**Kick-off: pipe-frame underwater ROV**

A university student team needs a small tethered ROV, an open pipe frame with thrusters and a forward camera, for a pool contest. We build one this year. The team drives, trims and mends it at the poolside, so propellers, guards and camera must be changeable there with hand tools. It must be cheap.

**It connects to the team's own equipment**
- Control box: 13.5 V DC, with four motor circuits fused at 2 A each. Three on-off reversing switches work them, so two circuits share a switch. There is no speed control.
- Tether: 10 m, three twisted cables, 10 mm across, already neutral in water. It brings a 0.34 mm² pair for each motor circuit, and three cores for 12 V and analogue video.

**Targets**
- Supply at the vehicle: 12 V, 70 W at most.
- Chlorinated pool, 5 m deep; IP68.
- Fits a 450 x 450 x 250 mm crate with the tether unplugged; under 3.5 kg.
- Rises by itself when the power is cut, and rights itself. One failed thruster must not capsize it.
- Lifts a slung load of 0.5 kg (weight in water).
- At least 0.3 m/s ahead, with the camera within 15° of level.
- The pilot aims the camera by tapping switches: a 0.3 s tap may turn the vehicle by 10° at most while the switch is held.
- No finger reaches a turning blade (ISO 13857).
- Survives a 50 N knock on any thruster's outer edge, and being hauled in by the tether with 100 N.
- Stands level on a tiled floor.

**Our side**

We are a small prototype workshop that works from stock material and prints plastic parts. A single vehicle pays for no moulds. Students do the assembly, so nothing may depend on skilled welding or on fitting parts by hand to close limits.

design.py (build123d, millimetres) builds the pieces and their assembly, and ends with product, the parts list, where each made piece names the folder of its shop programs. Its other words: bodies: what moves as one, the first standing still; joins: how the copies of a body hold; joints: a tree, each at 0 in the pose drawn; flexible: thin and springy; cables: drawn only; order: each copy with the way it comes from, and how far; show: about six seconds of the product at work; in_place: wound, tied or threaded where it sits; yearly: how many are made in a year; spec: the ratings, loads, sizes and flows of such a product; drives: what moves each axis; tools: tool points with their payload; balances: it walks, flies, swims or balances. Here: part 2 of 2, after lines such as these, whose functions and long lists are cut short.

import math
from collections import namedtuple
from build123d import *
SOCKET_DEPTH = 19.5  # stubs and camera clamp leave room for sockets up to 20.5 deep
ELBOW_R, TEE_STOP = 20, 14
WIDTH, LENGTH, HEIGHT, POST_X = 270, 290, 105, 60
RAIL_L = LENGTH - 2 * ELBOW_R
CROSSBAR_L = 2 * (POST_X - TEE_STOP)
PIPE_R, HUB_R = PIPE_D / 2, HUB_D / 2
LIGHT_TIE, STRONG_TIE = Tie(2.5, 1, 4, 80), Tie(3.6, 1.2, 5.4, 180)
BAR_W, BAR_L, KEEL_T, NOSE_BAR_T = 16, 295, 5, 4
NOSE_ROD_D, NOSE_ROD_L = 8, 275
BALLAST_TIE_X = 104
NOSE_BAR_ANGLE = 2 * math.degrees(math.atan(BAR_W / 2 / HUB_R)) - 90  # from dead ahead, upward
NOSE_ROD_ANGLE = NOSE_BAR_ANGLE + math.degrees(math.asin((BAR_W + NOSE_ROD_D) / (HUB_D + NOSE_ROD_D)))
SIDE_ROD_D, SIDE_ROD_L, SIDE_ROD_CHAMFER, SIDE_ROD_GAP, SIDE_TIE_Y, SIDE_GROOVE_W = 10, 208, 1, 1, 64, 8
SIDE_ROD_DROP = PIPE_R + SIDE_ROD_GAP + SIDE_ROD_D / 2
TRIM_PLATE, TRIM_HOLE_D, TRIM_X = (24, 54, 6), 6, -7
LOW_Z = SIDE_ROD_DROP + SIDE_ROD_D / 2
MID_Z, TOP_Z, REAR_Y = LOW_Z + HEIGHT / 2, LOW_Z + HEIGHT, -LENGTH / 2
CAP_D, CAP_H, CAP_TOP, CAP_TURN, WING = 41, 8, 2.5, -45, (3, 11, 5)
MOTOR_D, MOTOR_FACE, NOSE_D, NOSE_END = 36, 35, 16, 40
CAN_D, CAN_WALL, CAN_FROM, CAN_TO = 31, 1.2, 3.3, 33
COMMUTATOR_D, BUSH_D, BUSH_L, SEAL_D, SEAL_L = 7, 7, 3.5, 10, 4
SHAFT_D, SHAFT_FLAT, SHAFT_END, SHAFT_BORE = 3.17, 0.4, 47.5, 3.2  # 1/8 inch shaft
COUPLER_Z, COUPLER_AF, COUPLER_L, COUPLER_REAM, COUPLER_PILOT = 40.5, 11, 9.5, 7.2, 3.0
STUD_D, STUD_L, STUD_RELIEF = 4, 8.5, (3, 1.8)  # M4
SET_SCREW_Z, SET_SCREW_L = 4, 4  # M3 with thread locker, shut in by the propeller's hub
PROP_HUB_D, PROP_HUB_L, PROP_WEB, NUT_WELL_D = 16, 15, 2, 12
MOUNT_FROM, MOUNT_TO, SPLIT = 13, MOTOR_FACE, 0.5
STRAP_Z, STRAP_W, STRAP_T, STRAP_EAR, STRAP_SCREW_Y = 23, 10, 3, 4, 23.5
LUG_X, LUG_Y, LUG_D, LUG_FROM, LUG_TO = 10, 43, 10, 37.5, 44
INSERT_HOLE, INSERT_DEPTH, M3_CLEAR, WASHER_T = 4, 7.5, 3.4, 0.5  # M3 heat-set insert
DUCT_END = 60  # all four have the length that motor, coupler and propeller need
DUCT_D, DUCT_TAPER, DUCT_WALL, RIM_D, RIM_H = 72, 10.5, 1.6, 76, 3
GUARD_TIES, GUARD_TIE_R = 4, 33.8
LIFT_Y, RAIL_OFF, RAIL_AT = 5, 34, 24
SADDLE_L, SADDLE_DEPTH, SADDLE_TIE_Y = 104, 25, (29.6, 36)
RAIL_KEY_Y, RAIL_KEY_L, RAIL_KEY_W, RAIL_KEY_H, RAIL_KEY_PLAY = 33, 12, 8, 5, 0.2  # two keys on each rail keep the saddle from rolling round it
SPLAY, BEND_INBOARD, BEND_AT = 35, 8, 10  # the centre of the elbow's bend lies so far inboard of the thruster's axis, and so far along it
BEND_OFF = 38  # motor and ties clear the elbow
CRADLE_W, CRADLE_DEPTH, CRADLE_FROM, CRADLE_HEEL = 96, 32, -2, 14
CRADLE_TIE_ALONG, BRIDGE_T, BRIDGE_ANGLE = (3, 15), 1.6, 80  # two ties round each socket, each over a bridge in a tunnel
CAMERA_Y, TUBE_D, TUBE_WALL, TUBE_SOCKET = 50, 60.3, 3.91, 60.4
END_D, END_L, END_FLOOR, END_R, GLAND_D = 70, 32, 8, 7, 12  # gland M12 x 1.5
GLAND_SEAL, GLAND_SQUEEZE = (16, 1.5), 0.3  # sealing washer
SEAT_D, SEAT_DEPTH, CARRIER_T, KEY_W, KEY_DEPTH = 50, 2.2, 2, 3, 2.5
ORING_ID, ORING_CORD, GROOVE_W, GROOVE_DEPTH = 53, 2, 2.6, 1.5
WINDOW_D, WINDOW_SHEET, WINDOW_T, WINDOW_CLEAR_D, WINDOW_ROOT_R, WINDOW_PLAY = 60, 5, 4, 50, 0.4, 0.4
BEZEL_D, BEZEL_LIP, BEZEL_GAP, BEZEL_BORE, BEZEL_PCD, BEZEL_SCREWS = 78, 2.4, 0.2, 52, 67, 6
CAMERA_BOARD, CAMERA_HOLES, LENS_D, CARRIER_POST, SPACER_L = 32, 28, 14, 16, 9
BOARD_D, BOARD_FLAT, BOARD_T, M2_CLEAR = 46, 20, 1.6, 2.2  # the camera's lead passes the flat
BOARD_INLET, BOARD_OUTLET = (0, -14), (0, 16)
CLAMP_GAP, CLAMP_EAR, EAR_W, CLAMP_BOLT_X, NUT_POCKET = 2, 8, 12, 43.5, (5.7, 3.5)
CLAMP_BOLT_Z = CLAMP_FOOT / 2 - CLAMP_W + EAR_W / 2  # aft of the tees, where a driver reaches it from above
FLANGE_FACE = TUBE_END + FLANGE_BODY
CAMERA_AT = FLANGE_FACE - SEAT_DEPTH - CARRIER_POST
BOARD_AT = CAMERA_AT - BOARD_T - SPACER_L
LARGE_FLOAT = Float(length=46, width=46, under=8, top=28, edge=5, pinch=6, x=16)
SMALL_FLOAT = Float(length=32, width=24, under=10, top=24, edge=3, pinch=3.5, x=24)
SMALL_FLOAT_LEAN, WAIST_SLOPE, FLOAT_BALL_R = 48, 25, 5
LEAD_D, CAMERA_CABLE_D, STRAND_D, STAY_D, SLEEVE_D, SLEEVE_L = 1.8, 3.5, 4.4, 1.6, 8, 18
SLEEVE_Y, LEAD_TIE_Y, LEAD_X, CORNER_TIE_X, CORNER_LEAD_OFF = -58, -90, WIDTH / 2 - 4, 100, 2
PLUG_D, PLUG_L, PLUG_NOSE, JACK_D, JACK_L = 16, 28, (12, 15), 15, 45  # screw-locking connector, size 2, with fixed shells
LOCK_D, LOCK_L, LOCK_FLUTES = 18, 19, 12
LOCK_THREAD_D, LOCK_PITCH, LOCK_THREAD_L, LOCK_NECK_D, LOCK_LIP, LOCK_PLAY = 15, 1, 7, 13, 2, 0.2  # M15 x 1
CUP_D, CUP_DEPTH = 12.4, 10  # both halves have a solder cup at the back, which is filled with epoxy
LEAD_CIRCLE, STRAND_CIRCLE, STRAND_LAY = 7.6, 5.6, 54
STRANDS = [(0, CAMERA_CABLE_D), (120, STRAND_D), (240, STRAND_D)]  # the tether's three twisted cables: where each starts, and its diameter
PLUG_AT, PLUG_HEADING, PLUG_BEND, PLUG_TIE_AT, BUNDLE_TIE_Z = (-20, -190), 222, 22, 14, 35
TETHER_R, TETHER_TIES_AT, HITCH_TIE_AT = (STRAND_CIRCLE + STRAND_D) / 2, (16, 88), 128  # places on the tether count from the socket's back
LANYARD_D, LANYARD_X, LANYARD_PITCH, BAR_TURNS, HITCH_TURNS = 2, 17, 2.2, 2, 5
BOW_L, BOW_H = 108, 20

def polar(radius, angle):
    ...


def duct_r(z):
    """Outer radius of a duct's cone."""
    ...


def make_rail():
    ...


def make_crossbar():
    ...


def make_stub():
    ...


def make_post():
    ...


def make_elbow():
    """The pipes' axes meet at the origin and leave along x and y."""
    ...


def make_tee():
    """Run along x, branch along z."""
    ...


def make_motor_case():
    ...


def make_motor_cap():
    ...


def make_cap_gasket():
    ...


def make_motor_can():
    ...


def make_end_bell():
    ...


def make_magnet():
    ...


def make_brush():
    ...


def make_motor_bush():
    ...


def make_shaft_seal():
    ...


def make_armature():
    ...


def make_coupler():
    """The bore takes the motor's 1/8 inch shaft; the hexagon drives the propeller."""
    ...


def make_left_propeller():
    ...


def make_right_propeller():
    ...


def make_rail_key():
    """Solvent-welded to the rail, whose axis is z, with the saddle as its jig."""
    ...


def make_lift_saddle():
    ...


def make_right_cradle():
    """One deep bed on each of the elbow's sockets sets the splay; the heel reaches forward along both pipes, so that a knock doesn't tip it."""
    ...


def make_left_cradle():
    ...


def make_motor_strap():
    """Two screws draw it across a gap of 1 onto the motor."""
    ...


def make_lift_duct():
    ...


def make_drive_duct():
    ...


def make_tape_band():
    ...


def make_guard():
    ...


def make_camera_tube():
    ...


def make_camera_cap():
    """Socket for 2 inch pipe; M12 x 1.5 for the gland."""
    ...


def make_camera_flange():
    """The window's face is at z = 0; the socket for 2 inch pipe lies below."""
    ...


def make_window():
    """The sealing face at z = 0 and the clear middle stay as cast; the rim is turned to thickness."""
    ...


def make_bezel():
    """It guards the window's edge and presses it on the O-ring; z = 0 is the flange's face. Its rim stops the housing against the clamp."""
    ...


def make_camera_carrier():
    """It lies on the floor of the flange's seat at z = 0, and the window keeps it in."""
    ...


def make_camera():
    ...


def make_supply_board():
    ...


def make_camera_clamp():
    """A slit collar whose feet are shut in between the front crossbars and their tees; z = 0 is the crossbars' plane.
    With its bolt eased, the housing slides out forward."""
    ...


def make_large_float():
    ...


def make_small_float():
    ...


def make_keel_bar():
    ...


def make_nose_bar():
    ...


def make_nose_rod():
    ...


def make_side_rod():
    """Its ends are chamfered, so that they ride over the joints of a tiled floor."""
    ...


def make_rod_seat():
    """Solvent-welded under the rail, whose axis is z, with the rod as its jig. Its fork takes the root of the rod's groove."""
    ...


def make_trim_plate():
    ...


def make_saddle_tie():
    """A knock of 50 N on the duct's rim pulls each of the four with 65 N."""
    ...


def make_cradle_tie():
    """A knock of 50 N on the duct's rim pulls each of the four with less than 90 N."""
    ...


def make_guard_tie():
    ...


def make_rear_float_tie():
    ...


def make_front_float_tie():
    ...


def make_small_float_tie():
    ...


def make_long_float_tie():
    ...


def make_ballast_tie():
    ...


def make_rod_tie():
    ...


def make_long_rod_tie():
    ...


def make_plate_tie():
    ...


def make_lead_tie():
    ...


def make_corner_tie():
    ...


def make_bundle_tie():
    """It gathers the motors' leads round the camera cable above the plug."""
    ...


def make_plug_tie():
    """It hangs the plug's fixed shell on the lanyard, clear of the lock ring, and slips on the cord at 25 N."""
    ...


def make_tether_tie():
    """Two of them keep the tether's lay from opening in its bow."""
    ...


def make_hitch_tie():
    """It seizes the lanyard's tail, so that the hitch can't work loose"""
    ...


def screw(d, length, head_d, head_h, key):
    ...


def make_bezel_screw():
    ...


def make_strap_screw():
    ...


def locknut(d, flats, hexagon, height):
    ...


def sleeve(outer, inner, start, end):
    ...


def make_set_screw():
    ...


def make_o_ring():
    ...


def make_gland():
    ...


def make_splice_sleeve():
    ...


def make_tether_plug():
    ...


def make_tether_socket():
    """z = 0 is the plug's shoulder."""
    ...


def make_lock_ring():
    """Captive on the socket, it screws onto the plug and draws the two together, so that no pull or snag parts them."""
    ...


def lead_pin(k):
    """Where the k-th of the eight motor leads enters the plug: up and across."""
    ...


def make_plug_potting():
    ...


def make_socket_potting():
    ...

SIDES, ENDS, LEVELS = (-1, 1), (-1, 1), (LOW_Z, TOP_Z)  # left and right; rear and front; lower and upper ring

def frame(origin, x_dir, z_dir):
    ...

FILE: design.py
def drive_place(side):
    aft, across = polar(1, SPLAY)
    out, outboard = Vector(side * across, -aft, 0), Vector(side * aft, across, 0)
    bend_centre = Vector(side * (WIDTH / 2 - ELBOW_R), ELBOW_R - LENGTH / 2, LOW_Z + BEND_OFF)
    return frame(bend_centre + outboard * BEND_INBOARD - out * BEND_AT, (0, 0, -1), out)


def cradle_tie_places(side):
    """Two ties round each socket of the lower rear elbow."""
    rail = [frame((side * WIDTH / 2, REAR_Y + ELBOW_R + along, LOW_Z), (-side, 0, 0), (0, side, 0)) for along in CRADLE_TIE_ALONG]
    return rail + [frame((side * (WIDTH / 2 - ELBOW_R - along), REAR_Y, LOW_Z), (0, -1, 0), (-1, 0, 0)) for along in CRADLE_TIE_ALONG]


def tether_place(along):
    """On the tether's axis, so far behind the socket: it rises in a bow, and runs straight on from the lanyard's hitch."""
    phase = 2 * math.pi * min(along / BOW_L, 1)
    slope = math.degrees(math.atan(math.pi * BOW_H / BOW_L * math.sin(phase)))
    return PLUG * Location((BOW_H * (1 - math.cos(phase)) / 2, 0, PLUG_L + JACK_L + along), (0, slope, 0))


LIFTS = [frame((side * (WIDTH / 2 - RAIL_OFF), LIFT_Y, TOP_Z + RAIL_AT), (side, 0, 0), (0, 0, -1)) for side in SIDES]
DRIVES = [drive_place(side) for side in SIDES]
THRUSTERS = LIFTS + DRIVES
CAMERA = frame((0, CAMERA_Y, MID_Z), (-1, 0, 0), (0, 1, 0))
CLAMP = CAMERA * Pos(0, 0, LENGTH / 2 - CAMERA_Y)
BOARD = CAMERA * Location((0, 0, BOARD_AT), (180, 0, 0))
PLUG = frame((*PLUG_AT, LOCK_D / 2), (0, 0, 1), (*polar(1, PLUG_HEADING), 0))
LARGE_FLOATS = [frame((-end * LARGE_FLOAT.x, end * LENGTH / 2, TOP_Z), (-end, 0, 0), (0, 0, 1)) for end in ENDS]
SMALL_FLOATS = [frame((end * SMALL_FLOAT.x, end * LENGTH / 2, TOP_Z), (end, 0, 0), (0, *polar(1, 90 + end * SMALL_FLOAT_LEAN))) for end in ENDS]
ACROSS_X = frame((0, 0, 0), (0, 1, 0), (1, 0, 0))
ACROSS_Y = Location(Plane.XZ)
CAMERA_POSTS = [(x * CAMERA_HOLES / 2, y * CAMERA_HOLES / 2) for x in SIDES for y in SIDES]
SLEEVE_Z = TOP_Z + math.sqrt((PIPE_R + SLEEVE_D / 2) ** 2 - (WIDTH / 2 - LEAD_X) ** 2)

if __name__ == "__main__":
    rail, crossbar, stub, post, elbow, tee = make_rail(), make_crossbar(), make_stub(), make_post(), make_elbow(), make_tee()
    case, cap, gasket, can, bell = make_motor_case(), make_motor_cap(), make_cap_gasket(), make_motor_can(), make_end_bell()
    magnet, brush, bush, seal, armature = make_magnet(), make_brush(), make_motor_bush(), make_shaft_seal(), make_armature()
    coupler, set_screw, right_prop, left_prop = make_coupler(), make_set_screw(), make_right_propeller(), make_left_propeller()
    saddle, strap, lift_duct, drive_duct = make_lift_saddle(), make_motor_strap(), make_lift_duct(), make_drive_duct()
    band, guard, clamp, large_float, small_float = make_tape_band(), make_guard(), make_camera_clamp(), make_large_float(), make_small_float()
    saddle_tie, cradle_tie, guard_tie, corner_tie = make_saddle_tie(), make_cradle_tie(), make_guard_tie(), make_corner_tie()
    ballast_tie, side_tie, lead_tie, side_rod, splice = make_ballast_tie(), make_rod_tie(), make_lead_tie(), make_side_rod(), make_splice_sleeve()
    strap_screw, (m3x14, m3x20) = make_strap_screw(), (screw(3, length, 5.5, 3, 2.5) for length in (14, 20))
    m2x16, nut_m3, nut_m4, washer = screw(2, 16, 3.8, 2, 1.5), locknut(3, 5.5, 2.4, 4), locknut(4, 7, 3.2, 5), sleeve(7, 3.2, 0, WASHER_T)
    insert_m3, insert_m2, spacer = sleeve(INSERT_HOLE, 3, -6, 0), sleeve(3, 2, -4, 0), sleeve(4, M2_CLEAR, 0, SPACER_L)
    rail_key, rod_seat, tether_tie, bezel_screw = make_rail_key(), make_rod_seat(), make_tether_tie(), make_bezel_screw()
    ear, gland_seal = CLAMP_GAP / 2 + CLAMP_EAR, sleeve(GLAND_SEAL[0], GLAND_D, -GLAND_SEAL[1], 0)

    assembly = Compound(children=[
        *[Location((side * WIDTH / 2, -RAIL_L / 2, z), (-90, 0, 0)) * rail for z in LEVELS for side in SIDES],  # Rail
        *[Location((-CROSSBAR_L / 2, end * LENGTH / 2, z), (0, 90, 0)) * crossbar for end in ENDS for z in LEVELS],  # Crossbar
        *[Location((side * POST_X, end * LENGTH / 2, z), (180 * (z > LOW_Z), 0, 0)) * tee for end in ENDS for z in LEVELS for side in SIDES],  # Tee
        *[Location((side * (POST_X + TEE_STOP), end * LENGTH / 2, z), (0, side * 90, 0)) * stub for end in ENDS for z in LEVELS for side in SIDES],  # Stub
        *[frame((side * WIDTH / 2, end * LENGTH / 2, z), (-side, 0, 0), (0, 0, side * end)) * elbow for end in ENDS for z in LEVELS for side in SIDES],  # Elbow
        *[Pos(side * POST_X, end * LENGTH / 2, LOW_Z + TEE_STOP) * post for end in ENDS for side in SIDES],  # Post
        *[place * case for place in THRUSTERS],  # Motor case
        *[place * Rot(0, 0, CAP_TURN) * cap for place in THRUSTERS],  # Motor cap
        *[place * gasket for place in THRUSTERS],  # Cap gasket
        *[place * can for place in THRUSTERS],  # Motor can
        *[place * bell for place in THRUSTERS],  # End bell
        *[place * Rot(0, 0, turn - 65) * magnet for place in THRUSTERS for turn in (0, 180)],  # Magnet
        *[place * Rot(0, 0, turn) * brush for place in THRUSTERS for turn in (0, 180)],  # Brush
        *[place * Pos(0, 0, z) * bush for place in THRUSTERS for z in (CAN_FROM, CAN_TO - CAN_WALL)],  # Motor bush
        *[place * Pos(0, 0, NOSE_END - SEAL_L) * seal for place in THRUSTERS],  # Shaft seal
        *[place * armature for place in THRUSTERS],  # Armature
        *[place * Location((0, 0, COUPLER_Z), 90) * coupler for place in THRUSTERS],  # Coupler
        *[place * Location((SHAFT_D / 2 - SHAFT_FLAT + SET_SCREW_L, 0, COUPLER_Z + SET_SCREW_Z), (0, 90, 0)) * set_screw for place in THRUSTERS],  # Set screw
        *[place * Pos(0, 0, COUPLER_Z) * left_prop for place in THRUSTERS[0::2]],  # Left propeller
        *[place * Pos(0, 0, COUPLER_Z) * right_prop for place in THRUSTERS[1::2]],  # Right propeller
        *[place * Pos(0, 0, COUPLER_Z + COUPLER_L + PROP_WEB) * nut_m4 for place in THRUSTERS],  # Propeller nut
        *[place * Location((RAIL_OFF, side * RAIL_KEY_Y, RAIL_AT), (90, 0, 0)) * rail_key for place in LIFTS for side in SIDES],  # Rail key
        *[place * saddle for place in LIFTS],  # Lift saddle
        DRIVES[0] * make_left_cradle(),  # Left cradle-1
        DRIVES[1] * make_right_cradle(),  # Right cradle-1
        *[place * strap for place in THRUSTERS],  # Motor strap
        *[place * Location((-SPLIT - STRAP_EAR, side * STRAP_SCREW_Y, STRAP_Z), (0, -90, 0)) * strap_screw for place in THRUSTERS for side in SIDES],  # Strap screw
        *[place * lift_duct for place in LIFTS],  # Lift duct
        *[place * drive_duct for place in DRIVES],  # Drive duct
        *[place * Pos(LUG_X, side * LUG_Y, MOUNT_TO) * insert_m3 for place in THRUSTERS for side in SIDES],  # Duct insert
        *[place * Pos(LUG_X, side * LUG_Y, LUG_TO) * washer for place in THRUSTERS for side in SIDES],  # Duct washer
        *[place * Pos(LUG_X, side * LUG_Y, LUG_TO + WASHER_T) * m3x14 for place in THRUSTERS for side in SIDES],  # Duct screw
        *[place * band for place in THRUSTERS],  # Tape band
        *[place * Pos(0, 0, DUCT_END) * guard for place in THRUSTERS],  # Guard
        *[place * Rot(0, 0, k * 360 / GUARD_TIES) * ACROSS_Y * guard_tie for place in THRUSTERS for k in range(GUARD_TIES)],  # Guard tie
        *[place * Pos(0, side * y, 0) * ACROSS_Y * saddle_tie for place in LIFTS for side in SIDES for y in SADDLE_TIE_Y],  # Saddle tie
        *[place * cradle_tie for side in SIDES for place in cradle_tie_places(side)],  # Cradle tie
        CAMERA * Pos(0, 0, END_FLOOR) * make_camera_tube(),  # Camera tube-1
        CAMERA * make_camera_cap(),  # Camera cap-1
        CAMERA * gland_seal,  # Gland seal-1
        CAMERA * Location((0, 0, GLAND_SQUEEZE - GLAND_SEAL[1]), (180, 0, 0)) * make_gland(),  # Gland-1
        CAMERA * Pos(0, 0, FLANGE_FACE) * make_camera_flange(),  # Camera flange-1
        CAMERA * Pos(0, 0, FLANGE_FACE - GROOVE_DEPTH + ORING_CORD / 2) * make_o_ring(),  # O-ring-1
        CAMERA * Pos(0, 0, FLANGE_FACE) * make_window(),  # Window-1
        CAMERA * Pos(0, 0, FLANGE_FACE) * make_bezel(),  # Bezel-1
        *[CAMERA * Pos(*polar(BEZEL_PCD / 2, k * 360 / BEZEL_SCREWS), FLANGE_FACE + WINDOW_T + BEZEL_LIP) * bezel_screw for k in range(BEZEL_SCREWS)],  # Bezel screw
        CAMERA * Pos(0, 0, FLANGE_FACE - SEAT_DEPTH) * make_camera_carrier(),  # Camera carrier-1
        *[CAMERA * Location((*spot, CAMERA_AT), (180, 0, 0)) * insert_m2 for spot in CAMERA_POSTS],  # Carrier insert
        CAMERA * Pos(0, 0, CAMERA_AT) * make_camera(),  # Camera-1
        *[CAMERA * Pos(*spot, BOARD_AT) * spacer for spot in CAMERA_POSTS],  # Spacer
        BOARD * make_supply_board(),  # Supply board-1
        *[BOARD * Pos(*spot, BOARD_T) * m2x16 for spot in CAMERA_POSTS],  # Board screw
        CLAMP * clamp,  # Camera clamp-1
        CLAMP * Location((-CLAMP_BOLT_X, ear, CLAMP_BOLT_Z), (-90, 0, 0)) * washer,  # Clamp washer-1
        CLAMP * Location((-CLAMP_BOLT_X, ear + WASHER_T, CLAMP_BOLT_Z), (-90, 0, 0)) * m3x20,  # Clamp bolt-1
        CLAMP * Location((-CLAMP_BOLT_X, NUT_POCKET[1] - ear, CLAMP_BOLT_Z), (90, 0, 30)) * nut_m3,  # Clamp nut-1
        *[place * large_float for place in LARGE_FLOATS],  # Large float
        *[place * small_float for place in SMALL_FLOATS],  # Small float
        LARGE_FLOATS[0] * Rot(0, 0, 180) * ACROSS_X * make_rear_float_tie(),  # Rear float tie-1
        LARGE_FLOATS[1] * ACROSS_X * make_front_float_tie(),  # Front float tie-1
        SMALL_FLOATS[0] * ACROSS_X * make_small_float_tie(),  # Small float tie-1
        SMALL_FLOATS[1] * ACROSS_X * make_long_float_tie(),  # Long float tie-1
        Pos(0, LENGTH / 2, LOW_Z - HUB_R - KEEL_T) * make_keel_bar(),  # Keel bar-1
        Location((0, LENGTH / 2, LOW_Z), (90 + NOSE_BAR_ANGLE, 0, 0)) * Pos(0, 0, -HUB_R - NOSE_BAR_T) * make_nose_bar(),  # Nose bar-1
        Location((0, LENGTH / 2, LOW_Z), (NOSE_ROD_ANGLE, 0, 0)) * Location((0, HUB_R + NOSE_ROD_D / 2, 0), (0, 90, 0)) * make_nose_rod(),  # Nose rod-1
        *[Pos(side * BALLAST_TIE_X, LENGTH / 2, LOW_Z) * ACROSS_X * ballast_tie for side in SIDES],  # Ballast tie
        *[Pos(side * WIDTH / 2, end * SIDE_TIE_Y, LOW_Z) * ACROSS_Y * rod_seat for side in SIDES for end in ENDS],  # Rod seat
        *[Location((side * WIDTH / 2, 0, LOW_Z - SIDE_ROD_DROP), (90, 0, 0)) * side_rod for side in SIDES],  # Side rod
        Pos(-WIDTH / 2, -SIDE_TIE_Y, LOW_Z) * ACROSS_Y * make_long_rod_tie(),  # Long rod tie-1
        *[Pos(side * WIDTH / 2, end * SIDE_TIE_Y, LOW_Z) * ACROSS_Y * side_tie for side, end in ((-1, 1), (1, -1), (1, 1))],  # Rod tie
        Pos(TRIM_X, -LENGTH / 2, LOW_Z - PIPE_R - TRIM_PLATE[2]) * make_trim_plate(),  # Trim plate-1
        Pos(TRIM_X, -LENGTH / 2, LOW_Z) * ACROSS_X * make_plate_tie(),  # Plate tie-1
        *[frame((side * WIDTH / 2, LEAD_TIE_Y, TOP_Z), (side, 0, 0), (0, -side, 0)) * lead_tie for side in SIDES],  # Lead tie
        *[Pos(side * CORNER_TIE_X, REAR_Y, TOP_Z) * ACROSS_X * corner_tie for side in SIDES],  # Corner tie
        *[Location((side * LEAD_X, SLEEVE_Y, SLEEVE_Z), (90, 0, 0)) * splice for side in SIDES],  # Splice sleeve
        PLUG * make_tether_plug(),  # Tether plug-1
        PLUG * Pos(0, 0, PLUG_L) * make_tether_socket(),  # Tether socket-1
        PLUG * Pos(0, 0, PLUG_L) * make_lock_ring(),  # Lock ring-1
        PLUG * make_plug_potting(),  # Plug potting-1
        PLUG * Pos(0, 0, PLUG_L + JACK_L - CUP_DEPTH) * make_socket_potting(),  # Socket potting-1
        PLUG * Pos(0, 0, PLUG_TIE_AT) * make_plug_tie(),  # Plug tie-1
        PLUG * Location((BUNDLE_TIE_Z - LOCK_D / 2, 0, -PLUG_BEND - 3), (0, 90, 0)) * make_bundle_tie(),  # Bundle tie-1
        *[tether_place(along) * tether_tie for along in TETHER_TIES_AT],  # Tether tie
        tether_place(HITCH_TIE_AT) * make_hitch_tie(),  # Hitch tie-1
    ])


# ---------------------------------------------------------------- wiring

def spot(place, *point):
    return list((place * Pos(*point)).position)


def heading(place):
    return list(place.z_axis.direction)


def cable(d, finish, points):
    """A cable on the frame that runs smoothly through the points."""
    p = [Vector(*point) for point in points]
    legs = [(b - a).normalized() for a, b in zip(p, p[1:])]
    ways = [(before + after).normalized() for before, after in zip(legs[:1] + legs, legs + legs[-1:])]
    return {"d": d, "finish": finish, "through": [["frame", [round(v, 2) for v in at], [round(v, 3) for v in way]] for at, way in zip(p, ways)]}


def to_connector(up, across):
    """From behind the rear crossbars down into the tether's plug, and through its potting to a contact."""
    hanging = [spot(PLUG, z - LOCK_D / 2, across, up - PLUG_BEND - 3) for z in (TOP_Z - 42, MID_Z - 30)]
    bend = [spot(PLUG, PLUG_BEND - rise, across, -3 - back) for rise, back in (polar(PLUG_BEND - up, angle) for angle in (85, 55, 25, 0))]
    return [*hanging, *bend, spot(PLUG, up, across, 0), spot(PLUG, up, across, CUP_DEPTH)]


def lift_lead(side, pole):
    place, off = LIFTS[side > 0], pole * LEAD_D / 2
    x, top = side * (LEAD_X + off), TOP_Z + HUB_R + LEAD_D
    arch = [spot(place, across, side * (along + off), z) for across, along, z in ((0, 0, -2), (2, 2, -8), (8, 8, -11), (17, 16, -6))]
    if side < 0 and pole < 0:  # its spare length lies in a loop on the rail
        arch += [(-WIDTH / 2 - out, y, TOP_Z + up) for out, y, up in ((-4, -17, 22), (7, -22, 20), (12, -30, 18), (8, -37, 17), (-1, -41, 17))]
    else:
        arch += [(x - side * 3, -30, top + 3)]
    along_rail = [(x, SLEEVE_Y + SLEEVE_L / 2 + 2, SLEEVE_Z), (x, SLEEVE_Y - SLEEVE_L / 2 - 2, SLEEVE_Z), (x, LEAD_TIE_Y, TOP_Z + PIPE_R + 0.9),
                  (x - side, -112, top), (side * (120 + off), -136 - off, top), (side * CORNER_TIE_X, REAR_Y + CORNER_LEAD_OFF - off, top - LEAD_D / 2)]
    if side < 0:
        along_bar = [(-70, -141 - off, top), (-44, -146 - off, top + 0.5), (-24, -154 - off, top - 2), (-12 - off, -164, TOP_Z + 4), (-6 - off, -172, TOP_Z - 16)]
    else:
        along_bar = [(76, -152 - off, top - 1), (52, -162 - off, TOP_Z + 6 - off), (28, -167, TOP_Z - 4 - off), (6 + off, -175, TOP_Z - 20)]
    return arch + along_rail + along_bar + to_connector(*lead_pin({(-1, 1): 1, (-1, -1): 0, (1, -1): 7, (1, 1): 6}[side, pole]))


def drive_lead(side, pole):
    place, off = DRIVES[side > 0], pole * LEAD_D / 2
    z = LOW_Z + BEND_OFF + 5 - off
    pin = lead_pin({(-1, 1): 2, (-1, -1): 3, (1, -1): 4, (1, 1): 5}[side, pole])
    return [spot(place, off, 0, -2), spot(place, off - 1, 0, -9), (side * 92, -96, z), (side * 58, -110, z + 4), (side * 26, -136, z + 6),
            (side * 6 + off, -160, z - 2)] + to_connector(*pin)[1:]


STAYS = [[spot(LIFTS[1], *polar(duct_r(36) + 1, 235), 36), (86, 85, TOP_Z - 13), (86, LENGTH / 2 - HUB_R + 1, TOP_Z - 7)],
         [spot(LIFTS[1], *polar(duct_r(34) + 1, 250), 34), (102, 90, TOP_Z - 11), (106, LENGTH / 2 - HUB_R + 1, TOP_Z - 7)],
         [(42, REAR_Y - 9, TOP_Z - 14), (63, -164, MID_Z + 10), spot(DRIVES[1], 0, -CRADLE_W / 2 + 4, MOUNT_FROM + 2)],
         [(PIPE_R + STAY_D / 2 - POST_X, REAR_Y, TOP_Z - 36), (-30, REAR_Y, MID_Z - 11), (-14, REAR_Y, LOW_Z + PIPE_R + STAY_D / 2)]]
STAY_HEADS = [[list(Vector(*end) + (Vector(*middle) - Vector(*end)).normalized() * along) for along in (at, at + LIGHT_TIE.head)]
              for (_, middle, end), at in zip(STAYS, (12, 26))]
PLUG_TIE_TAIL = [spot(PLUG, 0, -PLUG_D / 2 - LANYARD_D - LIGHT_TIE.head, PLUG_TIE_AT), (-28, -220, 6), (-56, -270, 2), (-85, -326, 2)]


def strand(phase):
    """One of the tether's three twisted cables, from its contacts in the socket's potting."""
    twist = lambda along: 360 * (math.hypot(along, CUP_DEPTH) - CUP_DEPTH) / STRAND_LAY  # it leaves the potting straight
    twisted = [spot(tether_place(along), *polar(STRAND_CIRCLE / 2, phase + twist(along)), 0) for along in range(6, 3 * STRAND_LAY + 1, 6)]
    return [*[spot(PLUG, *polar(STRAND_CIRCLE / 2, phase), PLUG_L + JACK_L - depth) for depth in (CUP_DEPTH, 0)], *twisted]


def camera_cable():
    """From J1 through a loop, which lets the board be drawn out of the housing, to the gland, and on to the middle of the tether's plug."""
    loop = [spot(CAMERA, *polar(radius, angle), z) for radius, angle, z in
            ((15.5, 112, 51), (18, 150, 46), (18, 195, 43), (18, 240, 41), (18, 285, 39), (18, 330, 37), (17, 10, 35), (14, 42, 32), (9.5, 68, 28), (4.5, 84, 22), (1.2, 90, 16))]
    return [spot(BOARD, *BOARD_INLET, 8), spot(BOARD, *BOARD_INLET, 14), *loop, *[spot(CAMERA, 0, 0, z) for z in (9, 5, -23, -29)],
            (-6, -18, MID_Z + 5), (-14, -62, MID_Z + 15), (-12, -100, MID_Z + 25), (-6, -135, MID_Z + 29), (-2, -162, MID_Z + 20), (-1.5, -173, MID_Z - 4),
            *to_connector(0, 0)[1:]]


def lanyard():
    """Made fast to the lower rear crossbar by a round turn and two half hitches, and to the tether by a rolling hitch, which tightens under the haul."""
    on_bar, on_plug, on_ring, on_tether = (radius + LANYARD_D / 2 for radius in (PIPE_R, PLUG_D / 2, LOCK_D / 2, TETHER_R))
    bar, back = Pos(LANYARD_X, REAR_Y, LOW_Z) * ACROSS_X, PLUG_L + JACK_L
    turns = [spot(bar, *polar(on_bar + 0.2, 120 + 30 * k), -LANYARD_PITCH * k / 12) for k in range(-12 * BAR_TURNS, 1)]
    beside = [spot(PLUG, up, -off, z) for up, off, z in (
        (10, on_plug - 1, -22), (1.5, on_plug, -2), (0, on_plug, PLUG_TIE_AT), (0, on_ring + 0.2, PLUG_L), (0, on_ring + 0.2, PLUG_L + LOCK_L),
        (0, on_plug, back), (0, on_tether + 1, back + BOW_L - 18), (0, on_tether + 0.5, back + BOW_L - 8), (0.8, on_tether + 0.3, back + BOW_L - 3))]
    hitch = [spot(tether_place(BOW_L + LANYARD_PITCH * (k - 1) / 8), *polar(on_tether + 0.1, 45 * k - 90), 0) for k in range(1, 8 * HITCH_TURNS)]
    tail = [spot(tether_place(HITCH_TIE_AT + along), up, -on_tether, 0) for up, along in ((-0.8, -6.5), (0, -2), (0, 2), (0, 8))]
    return [*turns, *beside, *hitch, *tail]


# Supply: one rail from the poolside control box (left out), 13.5 V DC there and 12 V after 10 m of tether, 5.7 A, fused at 10 A;
#   its main switch is the stop and cuts all drives.
# Left lift, right lift, left drive and right drive motor: 2.4 ohm, 1.4 A running, 5 A stalled at 12 V. Each has its own red and black lead,
#   two pins of the tether's plug and one pair in the tether, all of 0.34 mm2 (1.06 ohm a pair), and a 2 A fast blade fuse in the box.
#   A jammed propeller draws 13.5 / (2.4 + 1.06) = 3.9 A, which opens that fuse within seconds.
#   Each drive motor has a reversing switch; the two lift motors share one, so that they always run together.
# Camera: 12 V, 0.1 A, fused at 1 A in the box, and video by the tether's three-core cable, three more pins of the plug
#   and the camera cable to J1 of the supply board; 5 V and video from J2 to the camera's socket.
# Tether: it weighs 28 g a metre in water, and a foam float of 15 cm3 at every half metre makes it neutral.
#   It belongs to the control box, and only its end is drawn
# There are no brakes, encoders or fans.
cables = [
    *[cable(LEAD_D, finish, route(side, pole)) for route in (lift_lead, drive_lead) for side in SIDES for pole, finish in ((1, "#a8503c plastic"), (-1, "black plastic"))],
    cable(CAMERA_CABLE_D, "black rubber", camera_cable()),
    cable(1.2, "grey plastic", [spot(BOARD, 0, y, z) for y, z in ((16, 7), (15.6, 9), (14.4, 13), (15.3, 16.4), (18.4, 17.8), (21.4, 16.4), (22.4, 13),
                                                                  (22, 5), (22, -2), (20.8, -5.6), (17.5, -7), (14.5, -7))]),
    *[cable(diameter, "black rubber", strand(phase)) for phase, diameter in STRANDS],
    cable(LANYARD_D, "black polyester cord", lanyard()),
    *[cable(STAY_D, "black plastic", stay) for stay in (*STAYS, PLUG_TIE_TAIL)],
    *[cable(LIGHT_TIE.head, "black plastic", head) for head in STAY_HEADS],
]


# ---------------------------------------------------------------- product

def copies(name, numbers):
    return [f"{name}-{n}" for n in numbers]


def share(name, k, count):
    """The copies of a piece that belong to the k-th thruster."""
    return copies(name, range((k - 1) * count + 1, k * count + 1))


def put(names, way, travel):
    return {"put": [names] if isinstance(names, str) else names, "from": list(way), "travel": travel}


def tie_on(names):
    return {"put": names, "in_place": "tied"}


AXES = ["left lift", "right lift", "left drive", "right drive"]
MOUNTS = copies("Lift saddle", (1, 2)) + ["Left cradle-1", "Right cradle-1"]
DUCTS = copies("Lift duct", (1, 2)) + copies("Drive duct", (1, 2))
PROPELLERS = ["Left propeller-1", "Right propeller-1", "Left propeller-2", "Right propeller-2"]
MOTOR = "sealed mini bilge pump motor cartridge, size 380, 12 V 1.4 A"
CONNECTOR = "screw-locking cable connector for potting, size 2, ratchet ring, keyed, IP68, 12 poles 7 A"
MOTOR_PARTS = {  # count in one motor, material, finish, grams
    "Motor case": (1, "ABS", "black plastic", 10), "Motor cap": (1, "ABS", "black plastic", 6), "Cap gasket": (1, "rubber NBR", "black rubber", 0.3),
    "Motor can": (1, "galvanised steel DX51D", "zinc steel", 32), "End bell": (1, "PA6-GF30", "white plastic", 4), "Magnet": (2, "ferrite", "dark grey plastic", 8),
    "Brush": (2, "carbon", "black plastic", 0.2), "Motor bush": (2, "sintered bronze", "bronze", 0.7), "Shaft seal": (1, "rubber NBR", "black rubber", 0.3),
    "Armature": (1, "stainless steel 316", "copper", 40)}  # a stainless shaft with a laminated stack and copper winding
LIGHT_TIES = ["Guard tie", "Rear float tie", "Front float tie", "Small float tie", "Long float tie", "Plate tie", "Lead tie", "Corner tie",
              "Bundle tie", "Plug tie", "Tether tie", "Hitch tie"]
TIES = {**dict.fromkeys(LIGHT_TIES, LIGHT_TIE), **dict.fromkeys(["Saddle tie", "Cradle tie", "Ballast tie", "Long rod tie", "Rod tie"], STRONG_TIE)}
UP, DOWN, AHEAD, ASTERN, LEFT, RIGHT = (0, 0, 1), (0, 0, -1), (0, 1, 0), (0, -1, 0), (-1, 0, 0), (1, 0, 0)


def made(name, material, finish, **more):
    return {name: {"folder": name.lower().replace(" ", "_"), "material": material, "finish": finish, **more}}


def stainless(name):
    return {"bought": name, "material": "stainless steel 316", "finish": "stainless steel"}


def thread(male, d, pitch, start, end):
    return {"male": male, "d": d, "pitch": pitch, "from": list(start), "to": list(end)}


def bar_group(k):
    left, right = 2 * k - 1, 2 * k
    steps = [put(f"{name}-{n}", way, 30) for name in ("Tee", "Stub", "Elbow") for n, way in ((left, LEFT), (right, RIGHT))]
    return {"group": f"bar {k}", "steps": [{"put": [f"Crossbar-{k}"]}, *steps]}


def thruster_groups(k):
    place = THRUSTERS[k - 1]
    out, pipeward, free = heading(place), list(place.x_axis.direction), list(-place.x_axis.direction)
    motor = [copy for name, (count, *_) in MOTOR_PARTS.items() for copy in share(name, k, count)]
    return [{"group": f"motor {k}", "steps": [{"put": motor}, put(f"Coupler-{k}", out, 15), put(f"Set screw-{k}", pipeward, 10)]},
            {"group": f"thruster {k}", "steps": [
                {"put": [MOUNTS[k - 1]]}, put(share("Duct insert", k, 2), out, 15),
                put(f"@motor {k}", free, 40), put(f"Motor strap-{k}", free, 30), put(share("Strap screw", k, 2), free, 20),
                put(DUCTS[k - 1], out, 70), put(share("Duct washer", k, 2), out, 30), put(share("Duct screw", k, 2), out, 30),
                put(PROPELLERS[k - 1], out, 30), put(f"Propeller nut-{k}", out, 20),
                put(f"Guard-{k}", out, 15), tie_on(share("Guard tie", k, GUARD_TIES)), {"put": [f"Tape band-{k}"], "in_place": "wound"}]}]


def thruster_joins(k):
    mount, tub = MOUNTS[k - 1], DUCTS[k - 1]
    ties = [(tie, f"Rail-{k + 2}") for tie in share("Saddle tie", k, 4)] if k < 3 else [(tie, f"Elbow-{k - 2}") for tie in share("Cradle tie", k - 2, 4)]
    return [*[[insert, mount, "press"] for insert in share("Duct insert", k, 2)],  # knurled and melted in
            [f"Motor strap-{k}", f"Motor case-{k}", "clamp"], [f"Tape band-{k}", tub, "glue"],
            *[[tie, held, "tie"] for tie in share("Guard tie", k, GUARD_TIES) for held in (tub, f"Guard-{k}")],
            *[[tie, held, "tie"] for tie, carrier in ties for held in (mount, carrier)]]


def corner_joins(n):
    """Solvent cement, which also seals the frame."""
    bar, end, level, side = (n + 1) // 2, (n - 1) // 4, (n - 1) // 2 % 2, (n - 1) % 2
    return [[a, b, "glue"] for a, b in ((f"Crossbar-{bar}", f"Tee-{n}"), (f"Post-{2 * end + side + 1}", f"Tee-{n}"), (f"Stub-{n}", f"Tee-{n}"),
                                        (f"Stub-{n}", f"Elbow-{n}"), (f"Rail-{2 * level + side + 1}", f"Elbow-{n}"))]

TIED = {"Rear float tie-1": ["Large float-1", "Crossbar-2"], "Front float tie-1": ["Large float-2", "Crossbar-4"],
        "Small float tie-1": ["Small float-1", "Crossbar-2"], "Long float tie-1": ["Small float-2", "Crossbar-4"],
        "Ballast tie-1": ["Elbow-5", "Keel bar-1", "Nose bar-1", "Nose rod-1"], "Ballast tie-2": ["Elbow-6", "Keel bar-1", "Nose bar-1", "Nose rod-1"],
        "Long rod tie-1": ["Rail-1", "Side rod-1"], "Rod tie-1": ["Rail-1", "Side rod-1"], "Rod tie-2": ["Rail-2", "Side rod-2"], "Rod tie-3": ["Rail-2", "Side rod-2"],
        "Plate tie-1": ["Crossbar-1"],  # it is threaded through both holes of the trim plate
        "Lead tie-1": ["Rail-3"], "Lead tie-2": ["Rail-4"], "Corner tie-1": ["Elbow-3"], "Corner tie-2": ["Elbow-4"], "Plug tie-1": ["Tether plug-1"]}
TURN = 360

product = {
    "name": "Pipe-frame underwater ROV",
    "yearly": 1,
    "pieces": {
        **made("Rail", "ABS", "black plastic"), **made("Crossbar", "ABS", "black plastic"),
        **made("Stub", "ABS", "black plastic"), **made("Post", "ABS", "black plastic"),
        "Elbow": {"bought": f"ABS elbow 90 deg, 3/4 inch sockets {SOCKET_DEPTH} deep", "material": "ABS", "finish": "black plastic"},
        "Tee": {"bought": f"ABS tee, 3/4 inch sockets {SOCKET_DEPTH} deep", "material": "ABS", "finish": "black plastic"},
        **{name: {"bought": MOTOR, "material": material, "finish": finish, "grams": grams} for name, (_, material, finish, grams) in MOTOR_PARTS.items()},
        **made("Coupler", "brass C360", "brass", threads=[thread(True, STUD_D, 0.7, (0, 0, COUPLER_L + STUD_L), (0, 0, COUPLER_L + STUD_RELIEF[1]))]),
        "Set screw": stainless(f"ISO4026 M3x{SET_SCREW_L}"), "Propeller nut": stainless("ISO10511 M4"),
        **made("Left propeller", "PA12", "black plastic"), **made("Right propeller", "PA12", "black plastic"),
        **made("Lift saddle", "ABS", "white plastic"), **made("Left cradle", "ABS", "white plastic"), **made("Right cradle", "ABS", "white plastic"),
        **made("Rail key", "ABS", "black plastic"), **made("Rod seat", "ABS", "black plastic"), **made("Motor strap", "PA12", "black plastic"),
        **made("Lift duct", "PETG", "white plastic"), **made("Drive duct", "PETG", "white plastic"), **made("Guard", "stainless spring steel 301", "stainless steel"),
        "Duct insert": {"bought": "INSERT M3x6"},
        "Strap screw": stainless("TAPPING 2.9x13"), "Duct screw": stainless("ISO4762 M3x14"), "Duct washer": stainless("DIN137 M3"),
        "Tape band": {"bought": "PVC tape 8 mm wide", "material": "PVC", "finish": "black plastic", "flexible": True},
        **made("Camera tube", "ABS", "black plastic"), **made("Camera cap", "ABS", "black plastic"), **made("Camera flange", "ABS", "black plastic"),
        **made("Window", "acrylic", "clear"), **made("Bezel", "acetal (POM)", "black plastic"),
        **made("Camera carrier", "PETG", "black plastic"), **made("Camera clamp", "PA12", "black plastic"), **made("Supply board", "FR4", "green plastic"),
        "Gland": {"bought": "GLAND M12", "material": "brass C360", "finish": "nickel", "grams": 14},
        "Gland seal": {"bought": f"sealing washer {GLAND_D} x {GLAND_SEAL[0]} x {GLAND_SEAL[1]}", "material": "rubber EPDM", "finish": "black rubber"},
        "O-ring": {"bought": f"ORING {ORING_ID}x{ORING_CORD}", "material": "rubber EPDM"},
        "Camera": {"bought": "analogue board camera 32 x 32 with M12 lens, 5 V 0.5 W", "finish": "black plastic", "grams": 12},
        "Spacer": {"bought": "nylon spacer 4 x 2.2 x 9", "material": "PA6", "finish": "white plastic"},
        "Carrier insert": {"bought": "INSERT M2x4"}, "Board screw": stainless("ISO4762 M2x16"), "Bezel screw": stainless("ISO7380 M3x12"),
        "Clamp bolt": stainless("ISO4762 M3x20"), "Clamp washer": stainless("ISO7089 M3"), "Clamp nut": stainless("ISO10511 M3"),
        **made("Large float", "foam", "white plastic"), **made("Small float", "foam", "white plastic"),
        **made("Keel bar", "stainless steel 304", "stainless steel"), **made("Nose bar", "stainless steel 304", "stainless steel"),
        **made("Nose rod", "stainless steel 304", "stainless steel"), **made("Side rod", "stainless steel 304", "stainless steel"),
        **made("Trim plate", "stainless steel 304", "stainless steel"),
        **{name: {"bought": f"nylon cable tie {size.width} x {100 if name == 'Guard tie' else 200}, {size.newtons} N", "material": "PA6", "finish": "black plastic", "flexible": True}
           for name, size in TIES.items()},
        "Splice sleeve": {"bought": "heat-shrink splice sleeve with sealant 8 x 18", "material": "HDPE", "finish": "#e6d21e plastic"},
        "Tether plug": {"bought": CONNECTOR, "material": "brass C360", "finish": "nickel", "grams": 24,
                        "threads": [thread(True, LOCK_THREAD_D, LOCK_PITCH, (0, 0, PLUG_L + LOCK_THREAD_L), (0, 0, PLUG_L))]},
        "Tether socket": {"bought": CONNECTOR, "material": "brass C360", "finish": "blackened steel", "grams": 18},
        "Lock ring": {"bought": CONNECTOR, "material": "brass C360", "finish": "blackened steel", "grams": 10,
                      "threads": [thread(False, LOCK_THREAD_D, LOCK_PITCH, (0, 0, LOCK_PLAY), (0, 0, LOCK_THREAD_L))]},
        **{name: {"bought": "epoxy potting resin", "material": "epoxy", "finish": "black plastic", "grams": 1} for name in ("Plug potting", "Socket potting")},
    },
    "bodies": {"frame": ["Rail-1"], **{f"{axis} rotor": [f"Armature-{k}", f"Coupler-{k}", f"Set screw-{k}", PROPELLERS[k - 1], f"Propeller nut-{k}"] for k, axis in enumerate(AXES, 1)}},
    "joins": [
        *[join for n in range(1, 9) for join in corner_joins(n)],
        *[join for k in range(1, 5) for join in thruster_joins(k)],
        *[[key, f"Rail-{k + 2}", "glue"] for k in (1, 2) for key in share("Rail key", k, 2)],
        *[[seat, f"Rail-{k}", "glue"] for k in (1, 2) for seat in share("Rod seat", k, 2)],
        ["Plug potting-1", "Tether plug-1", "glue"], ["Socket potting-1", "Tether socket-1", "glue"],
        ["Camera tube-1", "Camera cap-1", "glue"], ["Camera tube-1", "Camera flange-1", "glue"], ["Camera clamp-1", "Camera flange-1", "clamp"],
        *[[insert, "Camera carrier-1", "press"] for insert in copies("Carrier insert", range(1, 5))],  # knurled and melted in
        *[[tie, copy, "tie"] for tie, held in TIED.items() for copy in held],
    ],
    "joints": [{"name": axis, "type": "hinge", "on": "frame", "moves": f"{axis} rotor", "at": spot(place, 0, 0, MOTOR_FACE), "axis": heading(place)}
               for axis, place in zip(AXES, THRUSTERS)],
    # Direct drive: 0.016 N m at 1.4 A and 6,400 rpm. Of 17 W, 6 W are heat, which leaves the case 25 K above the water.
    # The bare propeller gives 3.9 N; through inlets, grille and guard a thruster gives 3 N, and both drives 0.4 m/s.
    "drives": [{"joint": axis, "by": [f"Motor case-{k}", f"Armature-{k}"], "rated": 0.016, "peak": 0.062, "speed": 6400 * 6, "brake": False} for k, axis in enumerate(AXES, 1)],
    "tools": [{"on": "Rail-1", "at": [0, LIFT_Y, LOW_Z], "payload_kg": 0.5}],  # it has no tool: a wet load is slung from both lower rails, under the lift thrusters
    "balances": True,
    "cables": cables,
    "order": [
        {"group": "camera stack", "steps": [
            {"put": ["Camera carrier-1"]}, put(copies("Carrier insert", range(1, 5)), ASTERN, 10), put("Camera-1", ASTERN, 30),
            put(copies("Spacer", range(1, 5)), ASTERN, 15), put("Supply board-1", ASTERN, 15), put(copies("Board screw", range(1, 5)), ASTERN, 25)]},
        {"group": "camera", "steps": [
            {"put": ["Camera tube-1"]}, put("Camera cap-1", ASTERN, 35), put("Camera flange-1", AHEAD, 40), put("Gland seal-1", ASTERN, 10), put("Gland-1", ASTERN, 15),
            put("@camera stack", AHEAD, 55), put("O-ring-1", AHEAD, 10), put("Window-1", AHEAD, 10), put("Bezel-1", AHEAD, 10),
            put(copies("Bezel screw", range(1, BEZEL_SCREWS + 1)), AHEAD, 20)]},
        *[bar_group(k) for k in range(1, 5)],
        {"group": "front end", "steps": [{"put": ["@bar 3"]}, put("Camera clamp-1", UP, 70), put(copies("Post", (3, 4)), UP, 100), put("@bar 4", UP, 50)]},
        *[group for k in range(1, 5) for group in thruster_groups(k)],
        {"put": ["@bar 1"]}, put(copies("Post", (1, 2)), UP, 30), put("@bar 2", UP, 30),
        put(copies("Rail", range(1, 5)), AHEAD, 30), put("@front end", AHEAD, 100), put("@camera", AHEAD, 150),
        put("Clamp nut-1", DOWN, 20), put("Clamp washer-1", UP, 80), put("Clamp bolt-1", UP, 100),
        put(share("Rail key", 1, 2), RIGHT, 15), put(share("Rail key", 2, 2), LEFT, 15),
        *[{"put": [f"@thruster {k}"], "path": [[-side * 30, 0, 0], [0, 0, 90]]} for k, side in zip((1, 2), SIDES)],
        *[{"put": [f"@thruster {k}"], "path": [[0, 0, 12], [90 * v for v in heading(place)]]} for k, place in zip((3, 4), DRIVES)],
        tie_on(copies("Saddle tie", range(1, 9))), tie_on(copies("Cradle tie", range(1, 9))),
        put(copies("Large float", (1, 2)), UP, 30), *[put(f"Small float-{k}", heading(place), 40) for k, place in zip((1, 2), SMALL_FLOATS)],
        tie_on(["Rear float tie-1", "Front float tie-1", "Small float tie-1", "Long float tie-1"]),
        put("Keel bar-1", DOWN, 20), put("Nose bar-1", (0, *polar(1, NOSE_BAR_ANGLE)), 30), put("Nose rod-1", AHEAD, 30), tie_on(copies("Ballast tie", (1, 2))),
        put(copies("Rod seat", range(1, 5)), DOWN, 20), put(copies("Side rod", (1, 2)), DOWN, 20), tie_on(["Long rod tie-1", *copies("Rod tie", (1, 2, 3))]),
        put("Trim plate-1", DOWN, 20), tie_on(["Plate tie-1"]),
        put(copies("Splice sleeve", (1, 2)), UP, 30),  # shrunk onto the leads and laid with them
        tie_on(copies("Lead tie", (1, 2)) + copies("Corner tie", (1, 2))), put(["Tether plug-1", "Tether socket-1", "Lock ring-1"], ASTERN, 40),
        {"put": ["Plug potting-1", "Socket potting-1"], "in_place": "poured"}, tie_on(["Bundle tie-1", *copies("Tether tie", (1, 2)), "Hitch tie-1", "Plug tie-1"]),
    ],
    "show": [
        {"move": {"left lift": -3 * TURN, "right lift": 3 * TURN}, "seconds": 1.5, "steady": True},
        {"move": {"left drive": 3 * TURN, "right drive": -3 * TURN}, "seconds": 1.5, "steady": True},
        {"move": {"left drive": 6 * TURN, "right drive": 0}, "seconds": 1.5, "steady": True},
        {"move": {"left lift": 0, "right lift": 0, "left drive": 3 * TURN, "right drive": 3 * TURN}, "seconds": 1.5, "steady": True},
    ],
    "spec": {"grams": 2700, "volts": 12, "watts": 70, "ip": 68, "loads": [
        *[{"on": copy, "newtons": 8, "way": [-v for v in heading(place)]} for copy, place in zip(copies("Motor case", range(1, 5)), THRUSTERS)],
        *[{"on": copy, "newtons": 50, "way": [-v for v in heading(place)], "at": spot(place, -DUCT_D / 2, 0, DUCT_END)} for copy, place in zip(DUCTS, THRUSTERS)],  # a knock on the rim
        {"on": "Crossbar-1", "newtons": 100, "way": list(ASTERN)}]},  # hauled in by the tether
}
